**Hand-over note: loading arm for a teaching cell**

I visited a builder of teaching cells for technical colleges. Each cell holds a benchtop mill and a benchtop lathe, and students learn to automate both. They want a ready-made six-axis robot arm, with a pneumatic two-finger gripper, that bolts to the cell's deck and loads either machine. They would take 200 a year.

What it must do:
- Reach 900 mm nominal, from its vertical axis to the tool flange, and carry 6 kg at the fingertips.
- Turn through at least 300° on its foot. A quarter turn, stretched out and fully loaded, may take 1 s.
- Return to a position within ±0.05 mm.
- Hold round parts on diameters of 12 to 22 mm. Some have a collar and some are plain. They want a factor of two against dropping one.
- If power fails, hold its pose and its part.

What it must fit:
- The deck has eight M10 bolts at (±120, ±88) and (±88, ±120) mm from the vertical axis, and two Ø8 dowels at (−116, −116) and (116, 116).
- Other tools must fit, so the flange follows ISO 9409-1-31.5-4-M5.
- Their cabinet holds the servo amplifiers (220 V) and the controls. Air comes at 6 bar.
- There is coolant splash and fine chips: IP54.
- Colleges move cells with a small hoist, so 70 kg at most.

Teachers do the repairs. Any motor must come out with the arm still bolted down. The supply leads must unplug, and nobody may be able to swap them.

They will pay about €14,000 without the cabinet, so our cost must stay near €10,000. We are a small machine-building shop. At this volume there is no money for permanent moulds or dies, and two fitters will build every arm.

**Design reasoning**

## Six kilograms at the end of a metre

J2 lies 85 mm ahead of J1. The upper arm is 315 long. From J3 the wrist centre lies 355 forward and 135 up, which is 380 in a line, and the flange is 120 further: 85 + 315 + 380 + 120 = 900 mm.

The fingers grip 302 mm from the wrist centre. The part's 59 N therefore acts 997 mm from J2 and 682 mm from J3, and gives 59 and 40 N m. The links add about 100 and 35 N m; these are estimates until parts are weighed. For J1, I estimate 15 kg m² with the arm stretched. A quarter turn in 1 s needs 4 × 1.57 / 1² = 6.3 rad/s², or 94 N m.

| Axis | Needed, N m | Motor × ratio, before losses | Reducer rating, N m |
|---|---|---|---|
| J1 | 94 | 2.39 × 80 = 191 | 118 |
| J2 | 160 | 2.39 × 100 = 239 | 178 |
| J3 | 75 | 1.27 × 80 = 102 | 82 |
| J4 | 59 N × 0.302 m + hand = 20 | 0.48 × 80 × 42/34 = 47 | 22 |
| J5 | 20 | 0.48 × 80 = 38 | 24 |
| J6 | part 65 mm off centre: 3.8 | 0.32 × 30 = 9.6 | 4 |

I rate J2 at 165 N m and J3 at 76, so both have little in hand at full stretch.

## Choices that shape the arm

| Question | Taken | Rejected | Why it loses |
|---|---|---|---|
| Upper arm | one, beside shoulder and elbow | a leg on each side | the second leg would cover the openings through which the J2 and J3 motors come out |
| J1 drive | hollow reducer, motor beside it on a belt | motor in line | it fills the axis, and 12 leads and an air tube would wrap round the waist |
| Reducers | strain wave | planetary, 3′ of play | at J1, 900 mm × 0.00087 = 0.8 mm at the flange; the whole band is 0.1 |
| J5 drive | belt from a motor 135 mm behind | motor on the J5 axis | a 108 mm motor would stick out of a forearm 120 wide |
| Links | sand cast | milled from solid | the upper arm alone, with its stop lugs, starts as a 450 × 150 × 100 block of 18 kg; the price rules that out |

The elbow brings the hand back into line with the J1 axis. With the hand straight, the part hangs only 96 mm from the J2 output face, which is 59 × 0.096 = 5.7 N m of tilt for the reducer's crossed rollers. With the hand turned sideways, away from the upper arm, it is 59 × 0.398 = 23 N m. Eight M10 hold the upper arm there. At 21 kN each, friction of 0.15 and a radius of 27.5 mm they slip at 690 N m, against a peak of 330.

J2 and J3 have the reducer on one side of a cast web and the motor's adapter on the other. The web's bore centres both. The wrist sits in a fork: the J5 reducer carries one side, and a 55 × 72 × 9 bearing on a hollow trunnion the other.

## Thirteen lines through a turning waist

The harness rises through a sleeve of 29 mm bore in the J1 reducer. It is clamped in the base and on the turntable with 505 mm free between: 170° / 0.505 m = 337° a metre, for cable made for 360°. Outside conduit loops carry it past J2 and J3. The wrist leads pass J4 in a Ø17 tube (185° / 0.57 m = 325° a metre) and J5 through the trunnion (120° / 0.35 m = 343°). These lengths leave little spare, so harness life needs a test.

## Stops that leave 340° of travel

A Ø18 peg in the base runs in a groove of the turntable, at 98 mm radius. That gives ±170° and still leaves 12.6 mm of metal between the groove's ends. The peg's block slides between polyurethane buffers.

At J2 and J3 a lug on the upper arm meets a steel block with two pads. The J2 peak torque presses a pad with 330 / 0.0625 = 5.3 kN on 11 × 29 mm, about 17 MPa. A hit at full speed crushes the pads, and they are then renewed. Whether the cast lugs and the dowels survive it is still to be worked out. J4 to J6 have software limits only.

## Holding a part by its neck

Each finger is 20 mm wide and has a 94° vee, which centres the whole range of diameters. Below a collar, the nibs form square ledges that need no friction. A plain bar relies on four rubber pads. A jaw's 65 N gives 65 / (2 × sin 47°) = 44.4 N a pad, and 4 × 44.4 × 0.7 = 124 N holds the bar.

A 120° vee would fit a finger 16 wide, but it holds a plain bar with only 105 N, 1.8 times the weight of 6 kg. With the hand level and the jaws side by side, the weight would also push each jaw open with 59 / 2 × tan 60° = 51 N against 65 N, a factor of 1.3. At 94° that push is 59 / 2 × tan 47° = 31.6 N, a factor of 2.05. A 90° vee would hold a little better still, but its pads must stop short of each other on a 12 mm bar, and would then end just where a 22 mm bar bears. At 94° they reach 0.7 mm past that line.

## Materials and processes for 200 a year

| Pieces | Material | Process |
|---|---|---|
| Base, swivel, upper arm, elbow housing, forearm, rear and forearm covers | aluminium A356 | sand cast, milled |
| Turntable, forearm flange, adapters, barrel covers, shoulder cap, J5 input cap | aluminium 6061-T6 | turned |
| Wrist housing and cap, motor and drive plates, gripper bracket, fingers | aluminium 6061-T6 | milled |
| J1 and J5 pulleys, J4 drive shaft, trunnion | aluminium 7075-T6 | turned |
| Tool flange, J5 input shaft; stop blocks | steel C45 | turned; milled |
| Connector panel, floor cover, belt guard, shims, harness strap | mild steel S235 | laser cut, strap bent |
| Hatch cover; cell clamp | 6061-T6; galvanised DX51D | laser cut, clamp bent |
| Gaskets; finger pads | foam; rubber | laser cut |
| Cable sleeve; cable tube; shaft guard | acetal; stainless 304; 6061-T6 | turned; sawn; sawn |

Sand casting needs patterns and core boxes, but no permanent moulds. It asks for 1 to 2° of draft, 2 to 5 mm of stock on machined faces, and walls of about 7 mm (8 in the base, 4 in the covers). The barrel walls thicken by 2 mm toward the web that feeds them.

Motors with brakes and multi-turn encoders, reducers, belts, bearings, gripper and valve are bought. J1 and J2 use the same type of 750 W motor, and J4 and J5 the same 150 W motor and plate, which keeps the parts list and the cost down.

## Keeping coolant out

Covers close on 1.5 mm foam, which shim rings at the screws stop at 1 mm. O-rings and shaft seals close the direct drives.

## Bench modules, then one stack

The fitters build the J2, J3 and J6 motor modules and most of the elbow on the bench. The arm then goes up from the base: J1 drive, turntable, harness, swivel, upper arm, elbow, forearm, wrist, tool flange. The covers follow, then the valve and the gripper.

For repair, the J1 motor leaves through the 110 × 172 window behind the connector panel. Its plate's screws face that window. J2 and J3 leave through the barrel covers, J4 through the rear cover, J5 through the forearm's side, and J6 downward from the wrist.

## Verdict on each target

- **Reach 900 mm:** met, 899.8.
- **6 kg at the fingertips:** to be tested. J2 and J3 are within their ratings only by estimate, so the links must be weighed before release.
- **300° of turn:** met, 340°.
- **Quarter turn in 1 s:** to be tested. At J1's rated 118 N m it takes 2 × √(1.57 × 15 / 118) = 0.9 s, and peak torque is above that.
- **±0.05 mm:** to be tested.
- **Diameters 12 to 22 mm:** met; the vees take 12 to 23. The open fingers go over a part from its end and pass a collar of 26 mm, but on a 12 mm neck the collar may measure 20 at most. The open pads stand 22.3 mm apart, so the thickest parts cannot be taken from the side. The brief gives no collar sizes, so the builder must confirm them.
- **Factor of two against dropping:** missed by plain bars at full speed, otherwise to be tested. A plain 6 kg bar has 124 / 59 = 2.1 at a dry friction of 0.7. Collared parts hang on the ledges while the hand points down. With the hand level and the jaws side by side, the factor is 65 / 31.6 = 2.05. Both have little in hand, so plain bars should stay at 5 kg until the fingers are tried. Below a friction of 118 / 178 = 0.66 a plain 6 kg bar misses, so the test must set how heavy an oily one may be. If that is under 6 kg, the gripper must be stronger. At J1's full 337.5°/s, a plain 6 kg bar held straight out pulls with 6 × 5.89² × 1.08 = 225 N and leaves the jaws. The controller must cap J1 at 2.5 rad/s: that gives 41 N, and a quarter turn still takes 1 s with 101 N m. J2 to J5 need caps too. All these sums put the weight between the nibs; the overhang allowed has yet to be found.
- **Power failure:** to be tested. All six motors have brakes, and the valve closes the jaws without current. If the air supply fails as well, the jaws would go slack, so the valve's inlet fitting has a non-return valve that keeps the air in. A test must show for how long. A torn tube between the valve and the gripper is not covered, and would free the part. That stays open: it needs a gripper closed by a spring, which isn't in the model yet.
- **Deck and tool flange:** met. The foot's eight Ø11 and two Ø8 holes lie where the brief puts them; the flange has four M5 on 31.5, a Ø40 spigot and a Ø20 recess.
- **220 V, 6 bar:** met; the motors are for 220 V, the air fittings for 10 bar.
- **IP54:** to be tested.
- **70 kg:** met by estimate, 61 kg with the gripper.
- **Motors out with the arm bolted down:** met. Widths in their openings, J1 to J6: 102 in 110, 116 in 123, 88 in 101, 69 in 84, 69 in 71, 40 in 45. Each motor takes its brake with it, so the arm has to be propped first. For J2 and J3 the repair sheet has the hoist hold the elbow by an eye bolt and the forearm in a sling. It also says that the jaws stay under air when the supply is shut: before a tube comes off, the part is taken out and the valve is switched on and off until the jaws go slack.
- **Leads that unplug and cannot be swapped:** met for the supply leads, with connectors of two sizes, 16 B and 10 B. Inside the elbow, the J5 and J6 couplers are alike and must be keyed apart.
- **No permanent moulds or dies:** met.
- **200 a year by two fitters:** not shown. It means nearly an arm each working day, so the first build must be timed.
- **€10,000:** not costed, and release must wait for that. Sand castings, shared motors and bought drives serve it.

I accept two more limits. J3 ends at +80°, before the forearm meets the shoulder. J5 at full speed runs its motor at its 6000 rpm limit.

For the cell's builder: I need the diameters of your collars and of the necks below them. The tests of the grip and of its air hold up the arm's release, and the repair sheet must go out with every arm, because without them a part or the arm itself can fall.

design.py (build123d, millimetres) builds the pieces and their assembly, and ends with product, the parts list, where each made piece names the folder of its shop programs. Its other words: bodies: what moves as one, the first standing still; joins: how the copies of a body hold; joints: a tree, each at 0 in the pose drawn; couples: gears, screws, belts and cables; cables: drawn only; order: each copy with the way it comes from, and how far; show: about six seconds of the product at work; stands: false if it is held, hung or bolted down; mounted: what a wall, door or bench holds; yearly: how many are made in a year; spec: the ratings, loads, sizes and flows of such a product; drives: what moves each axis; tools: tool points with their payload. Part 1 of 5:

FILE: design.py
"""Six-axis training cell robot arm: 900 mm reach, 6 kg payload, with a pneumatic two-finger gripper."""

import functools
import math
from collections import namedtuple

from build123d import *


# ---------------------------------------------------------------- Axes
SHOULDER_OFFSET = 85  # J2 ahead of J1
SHOULDER_HEIGHT = 365
UPPER_ARM = 315  # J2 to J3
ELBOW_OFFSET = 135  # J3 up to the J4 line
FOREARM = 355  # J3 to the wrist centre
WRIST = 120  # wrist centre to the tool flange
ELBOW_HEIGHT = SHOULDER_HEIGHT + UPPER_ARM
WRIST_X, WRIST_Z = SHOULDER_OFFSET + FOREARM, ELBOW_HEIGHT + ELBOW_OFFSET
J1_TRAVEL, J2_TRAVEL, J3_TRAVEL = (-170, 170), (-100, 135), (-130, 80)  # J3 ends before the forearm meets the shoulder
J4_TRAVEL, J5_TRAVEL, J6_TRAVEL = (-185, 185), (-120, 120), (-360, 360)
J1_POSE, J5_POSE = -90, 90
OVERRUN = 1  # from the controller's limit to the buffers of the hard stop
NOTCH, NOTCH_LENGTH = 5, 8  # a gauge this thick drops into both notches of a joint only at its zero
NOTCH_FLOOR = {1: 128.5, 2: 71.5, 3: 56, 4: 58.5, 5: 52.5, 6: 24.5}  # from the axis

# ---------------------------------------------------------------- Shop standards
DRAFT = 1.5
LEAN = math.tan(math.radians(DRAFT))
WALL = 7  # of the castings
FEED_TAPER = 2  # a barrel's wall thickens by this toward its web, through which the riser feeds it
STOCK, DRAFTED_STOCK = 3, 5  # on their machined faces, and at the parting where such a face has draft
COVER_WALL, COVER_STOCK = 4, 2  # the same for the cast covers
PRINT = 25  # length of a core print
LEAD_IN = 0.5
BEVEL = -LEAD_IN  # a negative corner size is a chamfer
PLAY, WIDE_PLAY = 0.04, 0.12  # comes off a pilot's diameter, under and over 100
TIGHT, LIGHT_PRESS, HUB_PRESS = 0.02, 0.004, 0.08  # interference of dowels and bearing rings, of the bearings that run at a motor's speed, and of a pulley
SLIDING, GLUED = 0.02, 0.2  # play of a bearing ring that floats, and of a glued seat
DOWEL_PLAY, FLANGE_PLAY = 0.1, 1  # round a pair of dowels that only take a blow, and round a flange whose spigot centres it
GASKET, SEAM = 1.5, 1  # foam gasket, free and squeezed; a shim ring at each screw stops the cover
G_EIGHTH = 9.728  # G1/8
PITCH = {3: 0.5, 4: 0.7, 5: 0.8, 6: 1, 8: 1.25, G_EIGHTH: 0.907, 10: 1.5, 12: 1.5, 32: 1.5}  # M12 and M32 are those of cable glands
TAP_DRILL = {3: 2.5, 4: 3.3, 5: 4.2, 6: 5, 8: 6.8, 10: 8.5, 12: 10.5, 32: 30.5}
CLEAR = {3: 3.4, 4: 4.5, 5: 5.5, 6: 6.6, 8: 9, 10: 11}
DRILL_POINT = 140
SOCKET_HEAD = {3: (5.5, 2.5), 4: (7, 3), 5: (8.5, 4), 6: (10, 5), 8: (13, 6), 10: (16, 8)}  # ISO 4762: head, key
BUTTON_HEAD = {4: (7.6, 2.2, 2.5), 5: (9.5, 2.75, 3), 10: (17.5, 5.5, 6)}  # ISO 7380: head, height, key
WASHER = {4: (4.3, 9, 0.8), 5: (5.3, 10, 1)}  # ISO 7089: bore, outside, thickness
SHIM = {3: (3.1, 6, SEAM), 4: (4.1, 8, SEAM)}  # DIN 988: the same
UP = (Align.CENTER, Align.CENTER, Align.MIN)
DOWN = (Align.CENTER, Align.CENTER, Align.MAX)

# ---------------------------------------------------------------- Bought drives
Motor = namedtuple("Motor", "watts torque rpm frame corner flange pilot pcd m shaft reach key length grams")
MOTOR_750 = Motor(750, 2.39, 6000, 80, 104, 8, 70, 90, 5, 19, 35, (6, 14), 129, 2900)
MOTOR_400 = Motor(400, 1.27, 6000, 60, 80, 7, 50, 70, 4, 14, 30, (5, 12), 114, 1500)
MOTOR_150 = Motor(150, 0.48, 6000, 40, 55, 5, 30, 46, 4, 8, 25, (2, 10), 108, 760)
MOTOR_100 = Motor(100, 0.32, 6000, 40, 55, 5, 30, 46, 4, 8, 25, (2, 10), 101, 640)
MOTOR_PILOT, BRAKE_LENGTH, ENCODER_LENGTH = 2.5, 32, 20
SOCKET_HEIGHT, SOCKET_WIDTH, SOCKET_LENGTH = 12, 14, 18

Cup = namedtuple("Cup", "size ratio torque od flange pcd n m body length out out_pcd out_n out_m out_thread pilot spigot teeth dowel grams")  # dowel: its radius on the output
J2_UNIT = Cup(32, 100, 178, 138, 12, 125, 12, 6, 113, 57, 96, 55, 8, 10, 15, 90, 5, 81, 40, 3200)
J3_UNIT = Cup(25, 80, 82, 107, 10, 96, 10, 5, 86, 46, 73, 42, 8, 8, 14, 67, 4.5, 63.5, 31, 1500)
J5_UNIT = Cup(20, 80, 24, 90, 6, 84, 12, 3, 70, 22, 58, 32, 8, 5, 6.5, 54, 3.5, 51, 25, 560)  # flat type
J6_UNIT = Cup(14, 30, 4, 73, 7, 66, 8, 3, 58, 27, 53, 47, 8, 3, 6, 38, 4, 35.5, 23.5, 520)
OUTPUT_PROUD, PILOT_DEPTH = 3, 2.5  # output face beyond the body; depth of the step that centres it
GENERATOR_WEB = 2  # on the shaft's end
ARM_DOWEL, WRIST_DOWEL = (6, 12), (3, 8)  # each clocks a link on its reducer's output
SMALL_DOWEL = (5, 12)  # clocks the forearm on its flange, and the gripper on the tool flange
SWIVEL_PIN = (8, 16)  # clocks the swivel on the turntable
DIAMOND_LAND, DIAMOND_PLAY, DIAMOND_FLANK = 1, 0.02, 30  # all of these are diamond pins: the head's two lands, their play, and the slope beside them
WRIST_LAND = 0.5  # the narrower lands of the wrist dowels

Hollow = namedtuple("Hollow", "size ratio torque od flange pcd n m body depth out_z length bore shaft out out_pcd out_m end end_pcd end_m dowel grams")
J1_UNIT = Hollow(32, 80, 118, 147, 11, 132, 12, 5, 115, 32.5, 25, 65.5, 36, 44, 97, 72, 5, 54, 45, 4, 43, 4360)
J4_UNIT = Hollow(17, 80, 22, 84, 7, 74, 12, 3, 64, 28.5, 20, 56.5, 19, 24, 54, 40, 3, 32, 25.5, 3, 23.5, 1000)

# J2 and J3: the reducer is bolted to one side of a web, and the adapter to the other, so that the motor comes out through its cover
Adapter = namedtuple("Adapter", "unit motor web flange od pcd m seal ring")  # seal: outside, width; ring: O-ring cord
J2_ADAPTER = Adapter(J2_UNIT, MOTOR_750, 12, 14, 116, 104, 5, (35, 7), 2)
J3_ADAPTER = Adapter(J3_UNIT, MOTOR_400, 10, 11, 88, 79, 4, (28, 7), 2)
J6_ADAPTER = Adapter(J6_UNIT, MOTOR_100, 0, 15, J6_UNIT.od, J6_UNIT.pcd, J6_UNIT.m, (16, 5), 1.5)
J6_SPIGOT = 2  # of the adapter, in the wrist

# line: pitch line over the tips; form: half a belt tooth. The pulley's HTD groove has a round bottom, flared flanks and rounded tips
Tooth = namedtuple("Tooth", "pitch line back form depth bottom tip")
HTD_3M = Tooth(3, 0.38, 0.8, ((0.35, 1.15), (0.65, 0.94), (0.88, 0.55), (1.1, 0)), 1.28, 1, 0.3)  # its bottom has the cutter's R1 for R0.91
HTD_5M = Tooth(5, 0.57, 1.17, ((0.55, 2.05), (1.1, 1.65), (1.45, 0.9), (1.6, 0)), 2.16, 1.56, 0.5)
GROOVE_FLARE = 7  # degrees a side
Belt = namedtuple("Belt", "tooth width teeth driver driven height hub")  # height: its middle over the motor's face; hub: the side of the pulley's hub
J1_BELT = Belt(HTD_5M, 9, 75, 40, 40, 14, 1)
J4_BELT = Belt(HTD_3M, 6, 82, 34, 42, 12, 1)
J5_BELT = Belt(HTD_3M, 6, 126, 36, 36, 20, -1)
TENSION = 3  # a small motor's plate slides this far each way

# ---------------------------------------------------------------- Bought clips
# Rubber-lined steel P-clips, each 1 smaller than its bundle, with legs long enough for a driver to pass the loop.
# screw: from the leads to the screw; run and arc: how far the rubber goes along the foot and round the loop
Clip = namedtuple("Clip", "d screw run arc")
HARNESS_CLIP, ARM_CLIP, LEAD_CLIP = Clip(20, 18.5, 8, 299), Clip(18, 17.5, 7.5, 297), Clip(9, 13, 5, 283)
CLIP_WIDTH, CLIP_BAND, CLIP_BEND, CLIP_LEGS, CLIP_LINER, CLIP_LIP = 12, 0.8, 1.5, 1.8, 1.5, 1.2
ELBOW_BUSH, TRUNNION_BUSH, BUSH_SQUEEZE = (18, 15), (9, 6), 0.4  # slit rubber bushes that grip in the same way: bore, length
TUBE_SEATS, TUBE_PITCH, TUBE_SEAT_AT, TUBE_GRIP = (3, 4, 4), 4.4, (-13.3, 4.4), 0.2  # the nylon clips pinch the sensor lead and both air tubes

# ---------------------------------------------------------------- Base
FOOT, FOOT_THICK, FOOT_CORNER, FOOT_BOLTS = 280, 18, 35, (240, 176)  # two M10 bolts at each corner hold it on the cell's deck; they belong to the cell and are left off
FOOT_EDGE = 0.8  # broken on the pattern
FOOT_DOWELS = [(-116, -116), (116, 116)]
BASE_RADIUS, BASE_HEIGHT, BASE_WALL = 135.5, 202, 8
DECK_THICK, DECK_BOSS = 10, (74, 19)  # under the J1 unit: radius, thickness
BOX_WIDTH, BOX_FACE = 150, -186
WINDOW_WIDTH, WINDOW_LOW, WINDOW_HIGH, WINDOW_FRAME = 110, 14, 186, 14  # the J1 motor comes out through it
FLOOR_OPENING, FLOOR_COVER, FLOOR_SEAT, FLOOR_RING, FLOOR_CHANNEL = 246, 269, 6, 20, 88  # the motor passes the ring in the channel
J1_PLATE, J1_EAR_FACE, J1_EAR = (102, 43, 8), 45, (10, 12, 26)  # width, reach toward J1, thickness; two ears stand on the window's side
J1_EAR_SCREWS, J1_LUG = (17, 29), (38, 14, 11)  # over the motor's face; the base's lugs: from the middle, thickness, over the motor's face
BELT_SHIM = (20, 22, 2)  # between ears and lugs; shims in steps of 0.1 are chosen until the belt is taut
J1_PULLEY_WIDTH, J1_PULLEY_PILOT, INPUT_PILOT = 14, 6, 4
BASE_CLIP_YZ, STRAP_FACE = (72, 45), 140  # the clip is low and far back, which leaves the harness a long way to twist
STRAP_POSTS, EARTH_POST = [(x, BASE_CLIP_YZ[0]) for x in (34, 60)], (88, -30)
STRAP_THICK, STRAP_WIDTH, STRAP_BACK, STRAP_DROP = 5, 24, 70, 95
PANEL_WIDTH, PANEL_HEIGHT, PANEL_THICK = 142, 196, 4
PANEL_SCREWS = (128, 57)  # across, and from one to the next
Housing = namedtuple("Housing", "at cut screws rows columns")  # upright on the panel
POWER_HOUSING = Housing((31, 72), (86, 35), (103, 32), 10, 4)  # heavy-duty, size 16 B
SIGNAL_HOUSING = Housing((-31, 84), (65, 35), (83, 32), 7, 6)  # heavy-duty, size 10 B, which no power plug fits
GLAND_AT, AIR_INLET_AT = (-40, 26), (-14, 26)
CELL, CELL_PITCH, CELLS_AT = (26.2, 50), 33, (-21, 155)  # ER26500
CLAMP_THICK, CLAMP_HEIGHT, CLAMP_LEG, CLAMP_SCREWS = 1.5, 40, 24, [(0, -12), (0, 12)]
CLAMP_TAB = (50, 12)  # at the cells' ends: width, height
CLAMP_SPACER, CELL_PAD = (3.2, 6, 30), (20, 40, 5)  # the clamp stands on spacers, and holds each cell by a foam pad
BOARD_PLUGS = [(6, 14), (-6, 14), (0, -14)]  # two cells in, the encoders out
BOARD, BOARD_CORNER, BOARD_SCREWS, BOARD_AT, BOARD_SPACER = (38, 54, 1.6), 2, (30, 46), (32, 155), (3.2, 6, 5)

# ---------------------------------------------------------------- Turntable and swivel
TABLE_RADIUS, TABLE_THICK, TABLE_GAP = 135, 16, 2
TABLE_PILOT, TABLE_PILOT_HEIGHT, TABLE_HUB, TABLE_HUB_THICK = 166, 9, 136, 17
TABLE_CLIP, CLIP_SPACER = (-6, -42), (5.3, 12, 8)  # the harness is clamped on the hub, in line with the swivel's port
J1_OUTPUT = BASE_HEIGHT + J1_UNIT.out_z
SWIVEL_FOOT = BASE_HEIGHT + TABLE_GAP + TABLE_THICK
J1_STOP_RADIUS, J1_PEG, J1_GROOVE = 98, (18, 9.5), (20, 10)  # a peg runs in a groove of the turntable
J1_BLOCK, J1_BUFFER, J1_POCKET = (36, 27.8, 17), (25, 18, 14), (85, 28, 15.5)  # its block slides in the deck between two buffers
SLEEVE, SLEEVE_BORE, SLEEVE_LENGTH, SLEEVE_FLANGE = 34, 29, 96, (57, 4)
SWIVEL_FLANGE, SWIVEL_FLANGE_THICK, SWIVEL_LAND, SWIVEL_BOLTS = 139, 13, 114, 244
LAND_BEVEL, LAND_BEVEL_ARC = (SWIVEL_LAND + 0.3, SWIVEL_FLANGE_THICK + 2.4), 290  # the pattern breaks the edge of the step beside the screws, up to the hump: radius and height of the bevel's foot
COLUMN, COLUMN_BACK, COLUMN_SLOPE, COLUMN_TOP = 85, 148, 30, 217
HUMP_BACK, HUMP_TOP, HUMP_WIDTH = -110, 80, 96
SHOULDER = SHOULDER_HEIGHT - SWIVEL_FOOT
SHOULDER_RADIUS, SHOULDER_END = 78, 108
JOINT_FACE = -86  # where both barrels end beside the upper arm
J2_OUTPUT = -96
SWIVEL_BOSS, SWIVEL_BOSS_AT, SWIVEL_SEAT = 33, (30, 44), 6  # the fitting's hexagon lies in the seat, out of the arm's way
LIP_WIDTH, LIP_DEPTH, CAP_THICK, CAP_WALL, COVER_GRIP = 13, 16, 14, 4, 7  # a barrel's lip, and the cover on it

# ---------------------------------------------------------------- Upper arm
ARM_INSIDE, ARM_OUTSIDE, ARM_BEVEL = -88, -158, 16
ARM_LOW_RADIUS, ARM_TOP_RADIUS, ARM_COLLAR = 67, 59, 74.5
J2_RECESS, J2_RECESS_FLOOR, J3_RECESS, J3_RECESS_FLOOR = 76, -108, 76, -128
ARM_ROOM, ARM_ROOM_FLOOR, ARM_CHANNEL = (72, 256), -103, (44, -116)
HATCH, HATCH_AT, HATCH_SEAT, HATCH_RIM = (100, 160), 162, 7, 14
ARM_BOSS_FACE, ARM_CLIP_Z, ARM_EARTH = -138, 150, (-23, 205)  # bosses under the hatch
ARM_PORT_AT, ARM_PORT_TILT = (-140, 260), 40  # the conduit dives into the arm under the J3 recess
SHOULDER_CAP, SHOULDER_CAP_SCREWS = 94, 86
SHOULDER_NECK, NECK_WALL = (62, 20), 5  # hollow, so that the harness turns clear of the J2 screws
# A hit at full speed crushes them and loads the dowels; the pads are then renewed and the zero is checked.
STOP_PAD = 10  # thick
Stop = namedtuple("Stop", "unit travel output at screws half dowel")  # at: its middle, on the unit; screws: those that hold it; half: the angle to each pad's face
J2_STOP = Stop(J2_UNIT, J2_TRAVEL, J2_OUTPUT, 75, (2, 3), 37, (6, 20))

# ---------------------------------------------------------------- Elbow
ELBOW_RADIUS, ELBOW_END = 66, 74
J3_OUTPUT = -98
J3_STOP = Stop(J3_UNIT, J3_TRAVEL, J3_OUTPUT, -54, (8, 9), 42, (5, 16))
ELBOW_SIDE, ELBOW_BACK, ELBOW_FRONT = 64, -103, 78
ELBOW_SECTION = [(0, 1), (47, 3, 16), (ELBOW_SIDE, 85, 60), (ELBOW_SIDE, 168, 16), (45, 198, 16), (0, 200)]
NOSE_RADIUS, NOSE_END, J4_SEAT, J4_WEB = 62.5, 123, 108, 12
ELBOW_BOSS, ELBOW_BOSS_X, ELBOW_BOSS_FACE = 34, -9, -73
VALVE_PAD, VALVE_PAD_TOP, VALVE_AT = (-46, 8, 76), 209, (-12, -20)
PAD_THICK, PAD_RIM, PAD_SLOPE = 12, 4, 30  # the core hollows the pad from below
AIR_OUTLET_AT, SENSOR_GLAND_AT = (-34, 24), (-10, 24)  # on the same pad
NOSE_PAD, NOSE_PAD_TOP = (82, 116, 40), 203
# The robot is lifted by an M10 eye bolt in the elbow's top, with the upper arm upright and the forearm level: it lies 450 over the centre of mass. A button screw plugs the thread.
EYE_X, EYE_SEAT, EYE_BOSS, EYE_PLUG = 32, (26, 197.5), (26, 181), 12  # seat and inner boss: diameter, height
REAR_DEPTH, REAR_RIM = 17, 12
REAR_SCREWS = [(y * side, z) for y, z in ((42, 14), (57, 82), (50, 179)) for side in (1, -1)]
LEDGE, LEDGE_THICK, LEDGE_Y, LEDGE_LEVELS = -59, 10, 43, (97, 165)  # lugs of the J4 drive plate
DRIVE_PLATE, DRIVE_NOTCH = 9, (37.5, 42)  # the couplers lie in a notch on each side
DRIVE_EARTHS = [(y, 166) for y in (14, -27)]  # for the wire from the upper arm, and for the one that goes on through J4
COUPLER, COUPLER_PITCH, COUPLER_LUG = (9, 10, 10, 15), (86, 14), (10.5, 2)  # its section, and how far it reaches ahead of the plate's back and behind it
GUARD, GUARD_WALL, GUARD_LENGTH, GUARD_BOSS = 60, 1.5, 120, 10  # it keeps the leads off the J4 drive shaft
J4_BEARING, J5_BEARING, PULLEY_BEARING = (40, 52, 7), (55, 72, 9), (8, 16, 5)  # bore, outside, width
J4_LIP = (50, 1)  # bore and thickness of the lip that stands clear behind the floating J4 bearing and keeps it out of the belt
DRIVE_SHAFT, DRIVE_SHAFT_BORE, DRIVE_SHAFT_WEB, TEETH_WIDTH = 38, 33, 6, 9
SMALL_PLATE, SMALL_PLATE_SCREWS = (62, 69, 5), (42, 59)
BELT_GUARD, BELT_GUARD_THICK = [(36, 46, 6), (45, 98, 6), (45, 113, 4)], 2  # behind the J4 pulleys; the wrist leads hang in a loop on its back
GUARD_SCREWS, GUARD_SPACER = [(y, 106) for y in (28.5, -28.5)], (5.3, 8, 28)  # each screw also holds a clip
TUBE, TUBE_WALL, TUBE_LENGTH, TUBE_PROUD = 17, 0.5, 242, 5

# ---------------------------------------------------------------- Forearm
J4_OUTPUT = J4_SEAT + J4_UNIT.out_z
DISC_RADIUS, DISC_FRONT, DISC_PILOT, DISC_HUB = 62, 10, 74, (26, 24)
FOREARM_ROOT = J4_OUTPUT + DISC_FRONT - FOREARM
ROOT_THICK, ROOT_BOLTS, ROOT_SPREAD, CONE_END = 13, 106, 24, (-140, 39)
CHEEK_RADIUS, CHEEK_HALF, CHEEK_BACK, CHEEK_FACE = 57, 46, -193, 60
SPINE_HALF, FORK_HALF, FORK_ROOT = 41, 36, -88
POCKET_FLOOR, POCKET_RIM = 46, 10.5
CAVITY, CAVITY_HALF, MOTOR_WINDOW = (-182, -96), 34, (-172, -102, 23)
SIDE_RIM, SIDE_LEDGE, SIDE_TOP = 5, 13, 19  # the covers on both cheeks
SIDE_SCREWS = [(x, z * side) for x, z in ((-158, 41), (-88, 41), (35, 38)) for side in (1, -1)]
CLIP_X = -128
CHEEK_CLIP_X, CHEEK_CLIP_Z = -92, 27  # the J5 leads are clamped above the earth screw, and the J6 leads below
CAP_FLANGE, CAP_BOSS, CAP_LENGTH, J5_SHAFT_END, J5_KEY = 4, 22, 15, 7, (2, 8)
J5_PULLEY_BORE, J5_DISC = 24, 4
INPUT_SPACER, INPUT_FLOAT = (8.1, 10, 1), 0.1  # between the inner rings; the cap's rib is that much thinner

# ---------------------------------------------------------------- Wrist and gripper
WRIST_BOX, WRIST_LOW, WRIST_TOP, WRIST_CAP = (76, 70), -67, 61, 4
WRIST_ROOM, WRIST_SLOT, WRIST_CORNER = 45, (26, 31), 7
WRIST_EARTH, WRIST_LEDGE = (28, 49), (24, 14)  # the earth screw's x and z, and its pocket
WRIST_WEB, WRIST_BORE, WRIST_PILOT = 4, 42, 56
J5_OUTPUT = -POCKET_FLOOR + J5_UNIT.length - J5_UNIT.flange
TRUNNION_BORE, TRUNNION_LENGTH, TRUNNION_SCREWS = 24, 14, 48
TRUNNION_PLAY = 0.3  # its bearing centres it before its screws are tightened
TOOL_FLANGE, TOOL_FLANGE_THICK = 56, 13
TOOL_SPIGOT, TOOL_RECESS, TOOL_DEPTH, TOOL_PCD, TOOL_DOWEL = 40, 20, 6, 31.5, 5  # ISO 9409-1-31.5-4-M5
SPIGOT_PLAY = 0.02  # comes off that spigot, which is h8
GRIPPER, RAIL, JAW = (34, 52, 75), (14, 86, 9), (12, 8, 24)
JAW_AT, JAW_TRAVEL, JAW_SCREWS = 12, (-5, 6), (6, 18)
BRACKET_THICK, BRACKET_LEG, BRACKET_DROP, BRACKET_SCREWS = 10, 8, 76, (36, 62)
HAND_CLIP_Y = -20  # on the bracket's edge
FINGER, FINGER_CHANNEL, FINGER_NIB = (20, 10, 93), 1, (9.2, 12)
GRIPPER_PORTS, CONTROLLER_TILT = (28, 46), 30
CONDUIT, FITTING, FITTING_LENGTH, FITTING_THREAD, FITTING_BORE = 32, 35, 40, 10, 27  # M32 x 1.5
FITTING_HEXAGON, FITTING_SEAT = (36, 7), 50  # a tube spanner passes over the fitting and into its seat
CONDUIT_END = 16  # in the fitting, over its seat


# ================================================================ Sketches and features
def level(z, x=0, y=0, up=1):
    """A plane that looks up, or down."""
    return Plane((x, y, z), x_dir=(1, 0, 0), z_dir=(0, 0, up))


def side(y, x=0, z=0, out=-1):
    """A plane that looks toward -y, with its own y upward, or toward +y."""
    return Plane((x, y, z), x_dir=(1, 0, 0), z_dir=(0, out, 0))


def end(x, z=0, out=1):
    """A plane that looks toward +x or -x, with its own y upward."""
    return Plane((x, 0, z), x_dir=(0, out, 0), z_dir=(out, 0, 0))


def polar(radius, angle):
    return radius * math.cos(math.radians(angle)), radius * math.sin(math.radians(angle))


def circle_of(pcd, count, start=0):
    return [polar(pcd / 2, start + 360 * k / count) for k in range(count)]


def corners(width, height, x=0, y=0):
    return [(x + i * width / 2, y + j * height / 2) for i, j in ((1, 1), (-1, 1), (-1, -1), (1, -1))]


def mirrored(half):
    """An outline that is symmetric about its second axis."""
    return half + [(-p[0], *p[1:]) for p in half[::-1] if p[0]]


def outline(points):
    """A polygon; a third number rounds that corner, or chamfers it if it is negative."""
    with BuildSketch() as shape:
        Polygon(*[p[:2] for p in points], align=None)
        for x, y, size in (p for p in points if len(p) == 3):
            corner = shape.vertices().sort_by_distance((x, y, 0))[0]
            fillet(corner, size) if size > 0 else chamfer(corner, -size)
    return shape.sketch


def turn(profile, plane=Plane.XY, mode=Mode.ADD, arc=360):
    """Revolves a profile of (radius, height) about the normal of a plane."""
    section = Plane(plane.origin, x_dir=plane.x_dir, z_dir=-plane.y_dir)
    return revolve(section * outline(profile), Axis(plane.origin, plane.z_dir), arc, mode=mode)


def raise_from(plane, sketch, amount, taper=0, both=False, mode=Mode.ADD):
    return extrude(plane * sketch, amount, dir=plane.z_dir, taper=taper, both=both, mode=mode)


def pad(width, height, radius, x=0, y=0):
    return outline([(*p, radius) for p in corners(width, height, x, y)])


def inset(sketch, by):
    with BuildSketch() as smaller:
        add(sketch)
        if by:
            offset(amount=-by)
    return smaller.sketch


def arc_band(radius, width, half_angle, round_ends):
    """A band along an arc that lies evenly about +x."""
    with BuildSketch() as band:
        if round_ends:
            SlotArc(Edge.make_three_point_arc(polar(radius, -half_angle), (radius, 0), polar(radius, half_angle)), width)
        else:
            Circle(radius + width / 2)
            Circle(radius - width / 2, mode=Mode.SUBTRACT)
            Polygon((0, 0), *[polar(2 * radius, a) for a in (-half_angle, 0, half_angle)], align=None, mode=Mode.INTERSECT)
    return band.sketch


Holes = namedtuple("Holes", "kind plane points d depth through")


def plain(plane, points, d, depth):
    return Holes("drilled", plane, points, d, depth, True)


def clearance(plane, points, m, depth):
    return plain(plane, points, CLEAR[m], depth)


def tapped(plane, points, m, depth, through=False):
    return Holes("tapped", plane, points, m, depth, through)


def reamed(plane, points, d, depth, through=False):
    return Holes("reamed", plane, points, d, depth, through)


def sunk(plane, points, d, depth):
    return Holes("sunk", plane, points, d, depth, False)


def bored(plane, d, depth, through=False):
    """A seat, H7, with its lead-in."""
    return Holes("bored", plane, [(0, 0)], d, depth, through)


def core_drill(holes):
    """Diameter and full depth of the drill that goes before a tap or reamer."""
    if holes.kind == "tapped":
        return TAP_DRILL[holes.d], holes.depth + 3 * PITCH[holes.d]
    return round(holes.d - 0.2, 1), holes.depth + 1.5


def drill(*patterns):
    """Cuts patterns of holes into the part that is being built."""
    for holes in patterns:
        r = holes.d / 2
        profile = [(0, 0), (r + LEAD_IN, 0), (r, -LEAD_IN)] if holes.kind == "bored" else [(0, 0), (r, 0)]
        profile.append((r, -holes.depth))
        if holes.kind in ("tapped", "reamed") and not holes.through:
            d, depth = core_drill(holes)
            profile += [(d / 2, -holes.depth), (d / 2, -depth), (0, -depth - d / 2 / math.tan(math.radians(DRILL_POINT / 2)))]
        else:
            profile.append((0, -holes.depth))
        with BuildPart(mode=Mode.PRIVATE) as tool:
            turn(profile)
        add([holes.plane * Pos(*point) * tool.part for point in holes.points], mode=Mode.SUBTRACT)


Notch = namedtuple("Notch", "plane floor angle depth")


def cut_notch(notch):
    """A round-bottomed slot from a rim toward the axis of a joint."""
    with BuildSketch(mode=Mode.PRIVATE) as slot:
        with PolarLocations(notch.floor + 2 * NOTCH, 1, notch.angle):
            SlotOverall(4 * NOTCH, NOTCH)
    raise_from(notch.plane, slot.sketch, -notch.depth, mode=Mode.SUBTRACT)


def skim(plane, width=600, height=600, x=0, y=0):
    """Mills the stock off a face."""
    raise_from(plane, outline(corners(width, height, x, y)), 4 * STOCK, mode=Mode.SUBTRACT)


def draft_stock(left=-400, right=400, low=-400, high=400):
    """Gives draft along y to the stock on faces that stand square to a parting at y = 0."""
    raise_from(side(0), outline([(left, low), (right, low), (right, high), (left, high)]), 150, taper=1, both=True, mode=Mode.INTERSECT)


def edges_near(part, test):
    """The edges whose ends and middle all pass a test."""
    return [edge for edge in part.edges() if all(test(edge @ t) for t in (0, 0.5, 1))]


def thread(male, m, start, finish):
    return {"male": male, "d": m, "pitch": PITCH[m], "from": list(start), "to": list(finish)}


def threads_of(*patterns):
    return [thread(False, h.d, h.plane.from_local_coords((*p, 0)), h.plane.from_local_coords((*p, -h.depth))) for h in patterns for p in h.points]


# ================================================================ Belt drives
def pitch_radius(tooth, teeth):
    return teeth * tooth.pitch / (2 * math.pi)


def tip_radius(tooth, teeth):
    return pitch_radius(tooth, teeth) - tooth.line


def belt_span(belt):
    """The distance between the pulleys, and the slant of the belt's runs."""
    r1, r2 = pitch_radius(belt.tooth, belt.driver), pitch_radius(belt.tooth, belt.driven)
    span, slant = 100, 0
    for _ in range(8):
        slant = math.asin((r1 - r2) / span)
        span = (belt.teeth * belt.tooth.pitch - r1 * (math.pi + 2 * slant) - r2 * (math.pi - 2 * slant)) / (2 * math.cos(slant))
    return span, slant


def belt_point(belt, s, h):
    """The point s along the belt, clockwise from the top of the motor's pulley, and h outside its pitch line."""
    r1, r2 = pitch_radius(belt.tooth, belt.driver), pitch_radius(belt.tooth, belt.driven)
    span, a = belt_span(belt)
    run, wrap = span * math.cos(a), r2 * (math.pi - 2 * a)
    if s < run:
        return (r1 + h) * math.sin(a) + s * math.cos(a), (r1 + h) * math.cos(a) - s * math.sin(a)
    if s < run + wrap:
        t = math.pi / 2 - a - (s - run) / r2
        return span + (r2 + h) * math.cos(t), (r2 + h) * math.sin(t)
    s -= run + wrap
    if s < run:
        return span + (r2 + h) * math.sin(a) - s * math.cos(a), -(r2 + h) * math.cos(a) - s * math.sin(a)
    t = a - math.pi / 2 - (s - run) / r1
    return (r1 + h) * math.cos(t), (r1 + h) * math.sin(t)


def belt_phases(belt):
    """The angles at which a groove of each pulley meets a tooth of the belt."""
    span, _ = belt_span(belt)
    pitch = belt.tooth.pitch
    x1, y1 = belt_point(belt, (belt.teeth - 2.5) * pitch, 0)
    x2, y2 = belt_point(belt, (span // pitch + 3.5) * pitch, 0)
    return math.degrees(math.atan2(y1, x1)) % (360 / belt.driver), math.degrees(math.atan2(y2, x2 - span)) % (360 / belt.driven)


def groove_centre(tooth, teeth):
    """From a pulley's axis to the middle of a groove's round bottom."""
    return tip_radius(tooth, teeth) - tooth.depth + tooth.bottom


def cut_teeth(tooth, teeth, z, width):
    """Cuts a pulley's grooves, from z upward."""
    tip, (across, back) = tip_radius(tooth, teeth), polar(tooth.bottom, GROOVE_FLARE)
    out, flare = polar(tooth.depth, GROOVE_FLARE)
    with BuildSketch(mode=Mode.PRIVATE) as groove:
        with BuildLine():
            ThreePointArc((-back, across), (-tooth.bottom, 0), (-back, -across))
            Polyline((-back, -across), (out - back, -across - flare), (out - back, across + flare), (-back, across))
        make_face()
    with BuildSketch(mode=Mode.PRIVATE) as wheel:
        Circle(tip)
        with PolarLocations(groove_centre(tooth, teeth), teeth):
            add(groove.sketch, mode=Mode.SUBTRACT)
        fillet([v for v in wheel.vertices() if math.hypot(v.X, v.Y) > tip - 0.001], tooth.tip)
    with BuildSketch(mode=Mode.PRIVATE) as waste:
        Circle(tip + 1)
        add(wheel.sketch, mode=Mode.SUBTRACT)
    raise_from(level(z), waste.sketch, width, mode=Mode.SUBTRACT)


J1_SPAN, J4_SPAN, J5_SPAN = (belt_span(belt)[0] for belt in (J1_BELT, J4_BELT, J5_BELT))


def clip_axis(clip):
    """The height of the leads over the face that a P-clip stands on."""
    return clip.d / 2 + CLIP_LINER + CLIP_BAND


def input_end(unit):
    return unit.out_z + 1 - unit.length


def unit_seat(unit, output):
    """Where the input face of a cup unit lies, from where its output face does."""
    return output + unit.length


def adapter_thick(adapter):
    """From the unit's input face to the motor's."""
    return adapter.web + adapter.flange


def ring_step(unit, cord):
    """Radius and depth of the step that holds an O-ring round a unit's input pilot."""
    return unit.pilot / 2 + 1.4 * cord, 0.75 * cord


def dowel_size(unit):
    return ARM_DOWEL if unit.size > 20 else WRIST_DOWEL


def dowel_angle(unit):
    """On the output, between two of its screws."""
    return 180 / unit.n if isinstance(unit, Hollow) else 0


def dowel_point(unit):
    return polar(unit.dowel, dowel_angle(unit))


def dowel_seat(plane, unit, through=0):
    """The hole in a link, into which that dowel is pressed."""
    d, length = dowel_size(unit)
    return reamed(plane, [dowel_point(unit)], d - TIGHT, through or length / 2, bool(through))


def stop_dowels(stop, turn=0):
    """Between the two screws of a stop block. They are pressed into it, and reach into the unit's flange but not into the web."""
    return [polar(stop.unit.pcd / 2, turn + way * 60 / stop.unit.n) for way in (1, -1)]


def stop_height(stop):
    """From the unit's flange to just short of the upper arm."""
    return unit_seat(stop.unit, stop.output) - stop.unit.flange - ARM_INSIDE - 1


def lug_height(stop):
    """It passes over the heads of the unit's screws."""
    return stop_height(stop) - stop.unit.m


J1_PULLEY_LOW = input_end(J1_UNIT) + J1_PULLEY_PILOT - J1_PULLEY_WIDTH
J1_MOTOR_FACE = BASE_HEIGHT + J1_PULLEY_LOW + 2 + J1_BELT.width / 2 - J1_BELT.height
J1_LUG_FACE, J1_EAR_X = BELT_SHIM[2] - J1_SPAN - J1_EAR_FACE, (J1_PLATE[0] - J1_EAR[1]) / 2
J2_WEB_FACE, J3_WEB_FACE = unit_seat(J2_UNIT, J2_OUTPUT), unit_seat(J3_UNIT, J3_OUTPUT)
J2_TURN = 270 - sum(J2_TRAVEL) / 2 - J2_STOP.at  # each unit is clocked so that its stop lies opposite the middle of the travel
J3_TURN = 90 + sum(J3_TRAVEL) / 2 - J3_STOP.at


# ================================================================ Base
BASE_TOP, BASE_UNDER, BASE_WINDOW = level(BASE_HEIGHT), level(0, up=-1), side(BOX_FACE, z=(WINDOW_LOW + WINDOW_HIGH) / 2)
PANEL_POINTS = [(x * PANEL_SCREWS[0] / 2, (k - 1.5) * PANEL_SCREWS[1]) for x in (-1, 1) for k in range(4)]
FOOT_POINTS = corners(*FOOT_BOLTS) + corners(*FOOT_BOLTS[::-1])
FLOOR_POINTS = circle_of((FLOOR_OPENING + FLOOR_COVER) / 2, 8, 22.5)
HARNESS_POSTS, J1_LUGS = STRAP_POSTS + [EARTH_POST], side(J1_LUG_FACE, z=J1_MOTOR_FACE)
J1_EAR_POINTS = [(way * J1_EAR_X, z) for way in (1, -1) for z in J1_EAR_SCREWS]
LUG_SEATS = [pad(20, 34, 6.5, way * (J1_PLATE[0] / 2 - 8), J1_PLATE[2] + J1_EAR[2] - 14) for way in (1, -1)]
BASE_HOLES = {
    "unit bore": bored(BASE_TOP, J1_UNIT.body, DECK_BOSS[1], True),
    "unit": tapped(BASE_TOP, circle_of(J1_UNIT.pcd, J1_UNIT.n, 15), J1_UNIT.m, 11),
    "cover seat": bored(BASE_UNDER, FLOOR_COVER + 1, FLOOR_SEAT),
    "cover": tapped(BASE_UNDER.offset(-FLOOR_SEAT), FLOOR_POINTS, 4, 8),
    "bolts": clearance(BASE_UNDER, FOOT_POINTS, 10, FOOT_THICK),
    "bolt seats": sunk(level(FOOT_THICK), FOOT_POINTS, 18, 2),
    "dowels": reamed(BASE_UNDER, [(x, -y) for x, y in FOOT_DOWELS], 8, 10),
    "motor plate": tapped(J1_LUGS, J1_EAR_POINTS, 5, J1_LUG[1], True),
    "strap faces": sunk(level(STRAP_FACE - STOCK, up=-1), [(x, -y) for x, y in HARNESS_POSTS], 24, STOCK),
    "strap and earth": tapped(level(STRAP_FACE, up=-1), [(x, -y) for x, y in HARNESS_POSTS], 5, 11),
    "panel": tapped(BASE_WINDOW, PANEL_POINTS, 4, 9),
}
BASE_NOTCH, STOP_POCKET = Notch(BASE_TOP, NOTCH_FLOOR[1], -J1_POSE, NOTCH_LENGTH), pad(*J1_POCKET[:2], 4.5, y=J1_STOP_RADIUS)


def base_plan(wall, front):
    """The round tower with its connector box."""
    with BuildSketch() as plan:
        Circle(BASE_RADIUS - wall)
        Rectangle(BOX_WIDTH - 2 * wall, -front, align=(Align.CENTER, Align.MAX))
        fillet([v for v in plan.vertices() if v.Y < -1], 8)
    return plan.sketch


@functools.cache
def base_outside():
    with BuildPart() as base:
        raise_from(level(-STOCK), base_plan(0, BOX_FACE - 2 * STOCK), BASE_HEIGHT + 2 * STOCK, taper=1)
        raise_from(level(-STOCK), pad(FOOT, FOOT, FOOT_CORNER), FOOT_THICK + STOCK, taper=2)
        root = edges_near(base.part, lambda p: abs(p.Z - FOOT_THICK) < 0.01 and math.hypot(p.X, p.Y) < BASE_RADIUS and p.Y > -FOOT_BOLTS[0] / 2 + 7)
        fillet(root, 3)
        chamfer(edges_near(base.part, lambda p: abs(p.Z - FOOT_THICK) < 0.01 and max(abs(p.X), abs(p.Y), math.hypot(p.X, p.Y) - FOOT_CORNER / 2) > FOOT / 2 - 1), FOOT_EDGE)
    return base.part


@functools.cache
def base_room():
    """All that the core forms, with its prints."""
    roof = BASE_HEIGHT - DECK_THICK
    with BuildPart() as room:
        raise_from(level(WINDOW_LOW - 4), base_plan(BASE_WALL + 0.5, BOX_FACE + WINDOW_FRAME - 2), roof - WINDOW_LOW + 4, taper=1)
        fillet(room.edges().group_by(Axis.Z)[-1] + room.edges().group_by(Axis.Z)[0], 4)
        turn([(0, 0), (BASE_RADIUS + 3, 0), (BASE_RADIUS, FLOOR_RING), (0, FLOOR_RING)], mode=Mode.SUBTRACT)
        turn([(0, roof + 1), (DECK_BOSS[0] + 16, roof + 1), (DECK_BOSS[0] + 5, roof - 1, 5), (DECK_BOSS[0], BASE_HEIGHT - DECK_BOSS[1]), (0, BASE_HEIGHT - DECK_BOSS[1])], mode=Mode.SUBTRACT)
        raise_from(level(BASE_HEIGHT - J1_POCKET[2] - WALL), pad(J1_POCKET[0] + 2 * WALL, 2 * J1_POCKET[1], 8, y=J1_STOP_RADIUS + WALL), J1_POCKET[2], taper=-10, mode=Mode.SUBTRACT)
        raise_from(level(WINDOW_LOW), pad(FLOOR_CHANNEL, 60, 6, y=-BASE_RADIUS), FLOOR_RING)
        with Locations(*[(x, y, STRAP_FACE - STOCK) for x, y in HARNESS_POSTS]):
            Cone(8, 10, BASE_HEIGHT - STRAP_FACE, align=UP, mode=Mode.SUBTRACT)
        for way in (1, -1):
            raise_from(J1_LUGS.offset(STOCK), pad(40, 40, 3, way * (J1_LUG[0] + 20), J1_LUG[2] + 20), -STOCK - J1_LUG[1], mode=Mode.SUBTRACT)
        rough = J1_UNIT.body / 2 - STOCK
        turn([(0, -STOCK - PRINT), (FLOOR_OPENING / 2 - 2, -STOCK - PRINT), (FLOOR_OPENING / 2, -STOCK), (FLOOR_OPENING / 2 - 0.6, FLOOR_RING + 1),
              (rough, FLOOR_RING + 1), (rough, roof - 12), (rough - 2, BASE_HEIGHT + PRINT), (0, BASE_HEIGHT + PRINT)])
        raise_from(side(BOX_FACE + WINDOW_FRAME + 5, z=BASE_WINDOW.origin.Z), pad(WINDOW_WIDTH, WINDOW_HIGH - WINDOW_LOW, 8), WINDOW_FRAME + 5 + 4 * STOCK)
    return room.part


def make_base():
    with BuildPart() as base:
        add(base_outside())
        add(base_room(), mode=Mode.SUBTRACT)
        for face in (BASE_TOP, BASE_UNDER, BASE_WINDOW):
            skim(face)
        raise_from(BASE_TOP, STOP_POCKET, -J1_POCKET[2], mode=Mode.SUBTRACT)
        for seat in LUG_SEATS:
            raise_from(J1_LUGS, seat, STOCK, mode=Mode.SUBTRACT)
        drill(*BASE_HOLES.values())
        cut_notch(BASE_NOTCH)
    return base.part


# ================================================================ Swivel
def barrel(radius, start, finish):
    """The profile of a barrel that lies along y, drafted both ways from its middle."""
    return [(0, start), (radius + start * LEAN, start), (radius, 0), (radius - finish * LEAN, finish), (0, finish)]


def web_back(adapter, web_face):
    """The motor's side of a web, as cast."""
    return web_face + adapter.web + STOCK


def barrel_room(radius, finish, adapter, web_face):
    """The profile of the core through a barrel: the unit's seat, the web, the motor's room and the cover's lip."""
    seat, bore, inner, lip = adapter.unit.od / 2 - STOCK, adapter.unit.pilot / 2 - STOCK, radius - WALL, radius - LIP_WIDTH - finish * LEAN
    start, stop, back = JOINT_FACE - STOCK - PRINT, finish + STOCK + PRINT, web_back(adapter, web_face)
    return [(0, start), (seat - 2.5, start), (seat, web_face - STOCK, 3), (bore, web_face - STOCK), (bore, back),
            (inner - FEED_TAPER, back, 3), (inner - finish * LEAN, finish - LIP_DEPTH, 3), (lip, finish - LIP_DEPTH + 3), (lip - 1.5, stop), (0, stop)]


def web_holes(face, adapter, turn):
    """What a barrel's web has for the unit and the adapter; its bore alone centres both, and it has an O-ring step on each side."""
    unit, (ring, ring_depth) = adapter.unit, ring_step(adapter.unit, adapter.ring)
    back = Plane(face.offset(-adapter.web).origin, x_dir=face.x_dir, z_dir=-face.z_dir)
    return {"unit seat": bored(face.offset(face.origin.Y - JOINT_FACE), unit.od + FLANGE_PLAY, face.origin.Y - JOINT_FACE),
            "ring step": sunk(face, [(0, 0)], 2 * ring, ring_depth),
            "unit pilot": bored(face.offset(-ring_depth), unit.pilot, adapter.web + STOCK - ring_depth, True),
            "adapter seat": sunk(back.offset(STOCK), [(0, 0)], adapter.od + 2, STOCK),
            "back ring step": sunk(back, [(0, 0)], 2 * ring, ring_depth),
            "unit": tapped(face, circle_of(unit.pcd, unit.n, turn), unit.m, adapter.web + STOCK, True),
            "adapter": tapped(face, circle_of(adapter.pcd, 4), adapter.m, adapter.web, True)}


def cap_radius(radius, finish):
    """Of the cover on a barrel's drafted end."""
    return math.floor(2 * (radius - finish * LEAN) - 0.5) / 2


def cap_points(radius, finish):
    return circle_of(2 * cap_radius(radius, finish) - LIP_WIDTH, 6)


SHOULDER_AXIS = side(0, SHOULDER_OFFSET, SHOULDER, out=1)
SWIVEL_UNDER, SWIVEL_JOINT = level(0, up=-1), side(JOINT_FACE, SHOULDER_OFFSET, SHOULDER)
SWIVEL_END, SWIVEL_PORT = SHOULDER_AXIS.offset(SHOULDER_END), side(JOINT_FACE + SWIVEL_SEAT, *SWIVEL_BOSS_AT)
SWIVEL_POINTS = [polar(SWIVEL_BOLTS / 2, 72)] + circle_of(SWIVEL_BOLTS, 12)[3:11]  # none under the barrel, where no driver reaches; the first stands just past its end
SWIVEL_DOWEL = [polar(SWIVEL_BOLTS / 2, 0)]
SWIVEL_HOLES = {
    "pilot": bored(SWIVEL_UNDER, TABLE_PILOT, TABLE_PILOT_HEIGHT + 1),
    "bolts": clearance(SWIVEL_UNDER, [(x, -y) for x, y in SWIVEL_POINTS], 8, SWIVEL_FLANGE_THICK),
    "dowel": reamed(SWIVEL_UNDER, SWIVEL_DOWEL, SWIVEL_PIN[0], SWIVEL_PIN[1] / 2 + 0.5),
    **web_holes(side(J2_WEB_FACE, SHOULDER_OFFSET, SHOULDER), J2_ADAPTER, J2_TURN),
    "fitting seat": sunk(SWIVEL_PORT.offset(2 * SWIVEL_SEAT), [(0, 0)], FITTING_SEAT, 2 * SWIVEL_SEAT),
    "fitting": tapped(SWIVEL_PORT, [(0, 0)], 32, 20, True),
    "cover": tapped(SWIVEL_END, cap_points(SHOULDER_RADIUS, SHOULDER_END), 4, 9),
}
SWIVEL_NOTCH = Notch(SWIVEL_JOINT, NOTCH_FLOOR[2], 0, NOTCH_LENGTH)


def column(wall, foot):
    """The round column with its sloping back."""
    rise = math.tan(math.radians(COLUMN_SLOPE))
    back, top = COLUMN_BACK - wall * math.hypot(1, rise), COLUMN_TOP - wall
    flank = [(-160, -40), (160, -40), (160, top), ((top - back) / rise - COLUMN, top, 80), (-160, back - (160 - COLUMN) * rise)]
    with BuildPart() as post:
        turn([(0, foot), (COLUMN - wall, foot), (COLUMN - wall, COLUMN_TOP + 5), (0, COLUMN_TOP + 5)])
        raise_from(side(0), outline(flank), 100, taper=DRAFT, mode=Mode.INTERSECT)
        fillet(edges_near(post.part, lambda p: p.Z > COLUMN_BACK - 20 and math.hypot(p.X, p.Y) > COLUMN - wall - 0.01), 4)
        mirror(about=Plane.XZ)
    return post.part


def hump(wall):
    """The bulge on the column's back, in which the harness turns."""
    with BuildPart() as bulge:
        raise_from(side(0), outline([(HUMP_BACK + wall, 2 * wall - 8), (-30, 2 * wall - 8), (-30, HUMP_TOP - wall), (HUMP_BACK + wall, HUMP_TOP - wall, 22 - wall)]),
                   HUMP_WIDTH / 2 - wall, taper=2, both=True)
        fillet(edges_near(bulge.part, lambda p: abs(p.Y) > HUMP_WIDTH / 2 - wall - 0.01 and (p.X < HUMP_BACK + 25 and p.Z > HUMP_TOP - 25 or p.X < HUMP_BACK + 12 or p.Z > HUMP_TOP - 12)), 16 - wall)
        split(bisect_by=level(8 + 2 * wall), keep=Keep.TOP)
    return bulge.part

@functools.cache
def swivel_outside():
    with BuildPart() as swivel:
        add(column(0, 8))
        turn(barrel(SHOULDER_RADIUS, -SHOULDER_END - STOCK, SHOULDER_END + STOCK), SHOULDER_AXIS)
        split(bisect_by=Plane.XZ, keep=Keep.BOTTOM)
        on_barrel = edges_near(swivel.part, lambda p: abs(math.hypot(p.X - SHOULDER_OFFSET, p.Z - SHOULDER) + p.Y * LEAN - SHOULDER_RADIUS) < 0.05)
        fillet([edge for edge in on_barrel if 1 < (edge @ 0.5).Y < COLUMN and edge.geom_type != GeomType.LINE], 6)
        mirror(about=Plane.XZ)
        split(bisect_by=side(JOINT_FACE - STOCK), keep=Keep.BOTTOM)
        turn([(0, -DRAFTED_STOCK - 1), (SWIVEL_FLANGE, -DRAFTED_STOCK - 1), (SWIVEL_FLANGE, SWIVEL_FLANGE_THICK + 1.5), (COLUMN, SWIVEL_FLANGE_THICK + 6, 6), (COLUMN, 30), (0, 30)])
        draft_stock(low=-DRAFTED_STOCK)
        add(hump(0))
        fillet(swivel.edges(Select.NEW), 4)
        turn([(0, -34), (SWIVEL_BOSS + 2, -34), (SWIVEL_BOSS, SWIVEL_SEAT, 2), (0, SWIVEL_SEAT)], SWIVEL_PORT)
        fillet(swivel.edges(Select.NEW), 3)
        (foot, low), rim = LAND_BEVEL, SWIVEL_FLANGE + 1
        turn([(foot, low), (rim, SWIVEL_FLANGE_THICK + 1.2), (rim, low + STOCK), (foot - STOCK, low + STOCK)], Plane(Rot(0, 0, -LAND_BEVEL_ARC / 2)), Mode.SUBTRACT, LAND_BEVEL_ARC)
    return swivel.part


@functools.cache
def swivel_room():
    """All that the core forms, with its prints."""
    with BuildPart() as room:
        add(column(WALL, -STOCK - PRINT))
        add(hump(WALL))
        back = web_back(J2_ADAPTER, J2_WEB_FACE)
        turn([(0, JOINT_FACE - 10), (SHOULDER_RADIUS - 1, JOINT_FACE - 10), (SHOULDER_RADIUS - 1, back), (0, back)], SHOULDER_AXIS, Mode.SUBTRACT)
        turn([(0, -12), (FITTING_SEAT / 2, -12), (FITTING_SEAT / 2 + WALL, 0), (0, 0)], SWIVEL_PORT, Mode.SUBTRACT)
        turn(barrel_room(SHOULDER_RADIUS, SHOULDER_END, J2_ADAPTER, J2_WEB_FACE), SHOULDER_AXIS)
    return room.part


def make_swivel():
    with BuildPart() as swivel:
        add(swivel_outside())
        add(swivel_room(), mode=Mode.SUBTRACT)
        skim(SWIVEL_UNDER)
        skim(SWIVEL_END, 200, 180)
        skim(SWIVEL_JOINT, 200, 180)
        turn([(SWIVEL_LAND, 0), (SWIVEL_FLANGE + 1, 0), (SWIVEL_FLANGE + 1, 8), (SWIVEL_LAND, 8)], level(SWIVEL_FLANGE_THICK), Mode.SUBTRACT)  # land for the screw heads
        drill(*SWIVEL_HOLES.values())
        cut_notch(SWIVEL_NOTCH)
    return swivel.part


# ================================================================ Upper arm
ARM_IN, ARM_OUT = side(ARM_INSIDE, out=1), side(ARM_OUTSIDE)
ARM_PORT = Plane((0, *ARM_PORT_AT), x_dir=(1, 0, 0), z_dir=(0, *polar(1, 180 - ARM_PORT_TILT)))
HATCH_PLANE = side(ARM_INSIDE - HATCH_SEAT, z=HATCH_AT, out=1)
HATCH_POINTS = [(x * (HATCH[0] - HATCH_RIM) / 2, z * (HATCH[1] / 2 - 20)) for x in (-1, 1) for z in (-1, 0, 1)]
SHOULDER_CAP_POINTS = circle_of(SHOULDER_CAP_SCREWS, 4, 45)
ARM_BOSS_PLANE, ARM_BOSSES = side(ARM_BOSS_FACE, out=1), [(ARM_CLIP.screw, -ARM_CLIP_Z), (ARM_EARTH[0], -ARM_EARTH[1])]


def output_seat(unit, z, output):
    """The room for a unit's body, the step that centres its output, and the holes for the output's dowel and screws."""
    return [sunk(side(ARM_INSIDE, z=z, out=1), [(0, 0)], unit.body + 1.5, ARM_INSIDE - output - PILOT_DEPTH),
            bored(side(output + PILOT_DEPTH, z=z, out=1), unit.out, PILOT_DEPTH), dowel_seat(side(output, z=z, out=1), unit),
            clearance(side(output, z=z, out=1), circle_of(unit.out_pcd, unit.out_n, 180 / unit.out_n), unit.out_m, output - J3_RECESS_FLOOR if z else output - J2_RECESS_FLOOR)]


ARM_HOLES = {
    **dict(zip(("J2 room", "J2 pilot", "J2 dowel", "J2 bolts"), output_seat(J2_UNIT, 0, J2_OUTPUT))),
    **dict(zip(("J3 room", "J3 pilot", "J3 dowel", "J3 bolts"), output_seat(J3_UNIT, UPPER_ARM, J3_OUTPUT))),
    "boss faces": sunk(ARM_BOSS_PLANE.offset(STOCK), ARM_BOSSES, 24, STOCK),
    "clip and earth": tapped(ARM_BOSS_PLANE, ARM_BOSSES, 5, 11),
    "hatch": tapped(HATCH_PLANE, HATCH_POINTS, 4, HATCH_PLANE.origin.Y - ARM_ROOM_FLOOR, True),
    "J2 recess": bored(ARM_OUT, J2_RECESS, J2_RECESS_FLOOR - ARM_OUTSIDE),
    "J3 recess": bored(side(ARM_OUTSIDE, z=UPPER_ARM), J3_RECESS, J3_RECESS_FLOOR - ARM_OUTSIDE),
    "cap": tapped(ARM_OUT, SHOULDER_CAP_POINTS, 4, 9),
    "fitting seat": sunk(ARM_PORT.offset(FITTING_LENGTH + 6), [(0, 0)], FITTING_SEAT, FITTING_LENGTH + 6),
    "fitting": tapped(ARM_PORT, [(0, 0)], 32, FITTING_THREAD, True),
}
ARM_NOTCHES = [Notch(side(ARM_INSIDE, z=z, out=1), NOTCH_FLOOR[n], 0, NOTCH_LENGTH) for n, z in ((2, 0), (3, UPPER_ARM))]


def stop_lug(stop, stock=0):
    """The sector on the arm's inner face that meets a stop block; each looks toward the other joint."""
    inner, outer = stop.unit.body / 2 + 0.75 - 2 * stock, stop.unit.od / 2 - 1 + stock
    half = (360 - stop.travel[1] + stop.travel[0]) / 2 - OVERRUN - stop.half + math.degrees(stock / (stop.unit.pcd / 2))
    place = Rot(0, 0, -90) if stop == J2_STOP else Pos(0, -UPPER_ARM) * Rot(0, 0, 90)
    return place * arc_band((inner + outer) / 2, outer - inner, half, False)


def arm_slab(wall, inside, outside):
    """The tapering arm with round ends and a bevel round its outer face."""
    slant = math.degrees(math.asin((ARM_LOW_RADIUS - ARM_TOP_RADIUS) / UPPER_ARM))
    sections = []
    for y, less in ((inside, (ARM_INSIDE - inside) * LEAN), (ARM_OUTSIDE + ARM_BEVEL + wall / 2, 54 * LEAN), (outside, 54 * LEAN + ARM_OUTSIDE + ARM_BEVEL + wall / 2 - outside)):
        low, top = ARM_LOW_RADIUS - wall - less, ARM_TOP_RADIUS - wall - less
        (x0, z0), (x1, z1) = polar(low, slant), polar(top, slant)
        with BuildSketch() as section:
            with BuildLine():
                Line((x0, z0), (x1, UPPER_ARM + z1))
                ThreePointArc((x1, UPPER_ARM + z1), (0, UPPER_ARM + top), (-x1, UPPER_ARM + z1))
                Line((-x1, UPPER_ARM + z1), (-x0, z0))
                ThreePointArc((-x0, z0), (0, -low), (x0, z0))
            make_face()
        sections.append(side(y) * section.sketch)
    with BuildPart() as slab:
        loft(sections, ruled=True)
        fillet(edges_near(slab.part, lambda p: abs(p.Y - (ARM_OUTSIDE + ARM_BEVEL + wall / 2)) < 0.01), 14 - wall)
    return slab.part


@functools.cache
def upper_arm_outside():
    with BuildPart() as arm:
        add(arm_slab(0, ARM_INSIDE + STOCK, ARM_OUTSIDE - STOCK))
        turn([(0, -STOCK), (ARM_COLLAR, -STOCK), (ARM_COLLAR - 0.4, 9, 10), (ARM_LOW_RADIUS - 6, 32), (0, 32)], side(ARM_INSIDE))
        turn([(0, 0), (J3_RECESS / 2 - STOCK - 2, 0, 4), (J3_RECESS / 2 - STOCK, 35), (0, 35)], side(J3_RECESS_FLOOR - STOCK, z=UPPER_ARM), Mode.SUBTRACT)
        for stop in (J2_STOP, J3_STOP):
            raise_from(ARM_IN.offset(STOCK), stop_lug(stop, STOCK), lug_height(stop), taper=2)
    return arm.part


@functools.cache
def upper_arm_room():
    """All that the cores form, with their prints."""
    skin = ARM_OUTSIDE + FITTING_THREAD
    with BuildPart() as room:
        add(arm_slab(WALL + 1, ARM_ROOM_FLOOR, skin + 0.5))
        fillet(room.edges().group_by(Axis.Y)[-1], 3)
        raise_from(side(ARM_ROOM_FLOOR), pad(200, ARM_ROOM[1] - ARM_ROOM[0], 6, y=sum(ARM_ROOM) / 2), 60, mode=Mode.INTERSECT)
        raise_from(side(ARM_CHANNEL[1]), pad(ARM_CHANNEL[0], 2 * ARM_ROOM[0], 18, y=ARM_ROOM[0]), ARM_CHANNEL[1] - skin)
        turn([(0, -FITTING_THREAD), (FITTING_SEAT / 2 + 3, -FITTING_THREAD), (FITTING_SEAT / 2 + 8, 30), (0, 30)], ARM_PORT, Mode.SUBTRACT)
        turn([(0, -FITTING_THREAD - 18), (FITTING / 2 + 2, -FITTING_THREAD - 18, 4), (FITTING / 2 + 2, -FITTING_THREAD), (0, -FITTING_THREAD)], ARM_PORT)
        with Locations(ARM_BOSS_PLANE.offset(STOCK)):
            with Locations(*ARM_BOSSES):
                Cone(10, 8, ARM_BOSS_FACE + STOCK - skin + 1, align=DOWN, mode=Mode.SUBTRACT)
        raise_from(side(ARM_ROOM_FLOOR - 1, z=HATCH_AT, out=1), inset(pad(*HATCH, 18), HATCH_RIM), ARM_INSIDE - ARM_ROOM_FLOOR + STOCK + PRINT, taper=DRAFT)
        turn([(0, 0), (J2_RECESS / 2 - STOCK, 0, 3), (J2_RECESS / 2 - STOCK - 2, 50 + PRINT), (0, 50 + PRINT)], side(J2_RECESS_FLOOR - STOCK))
        for unit, z, output in ((J2_UNIT, 0, J2_OUTPUT), (J3_UNIT, UPPER_ARM, J3_OUTPUT)):
            turn([(0, 0), (unit.body / 2 - STOCK, 0, 3), (unit.body / 2 - STOCK - 1, 10 + PRINT), (0, 10 + PRINT)], side(output + PILOT_DEPTH + STOCK, z=z, out=1))
    return room.part
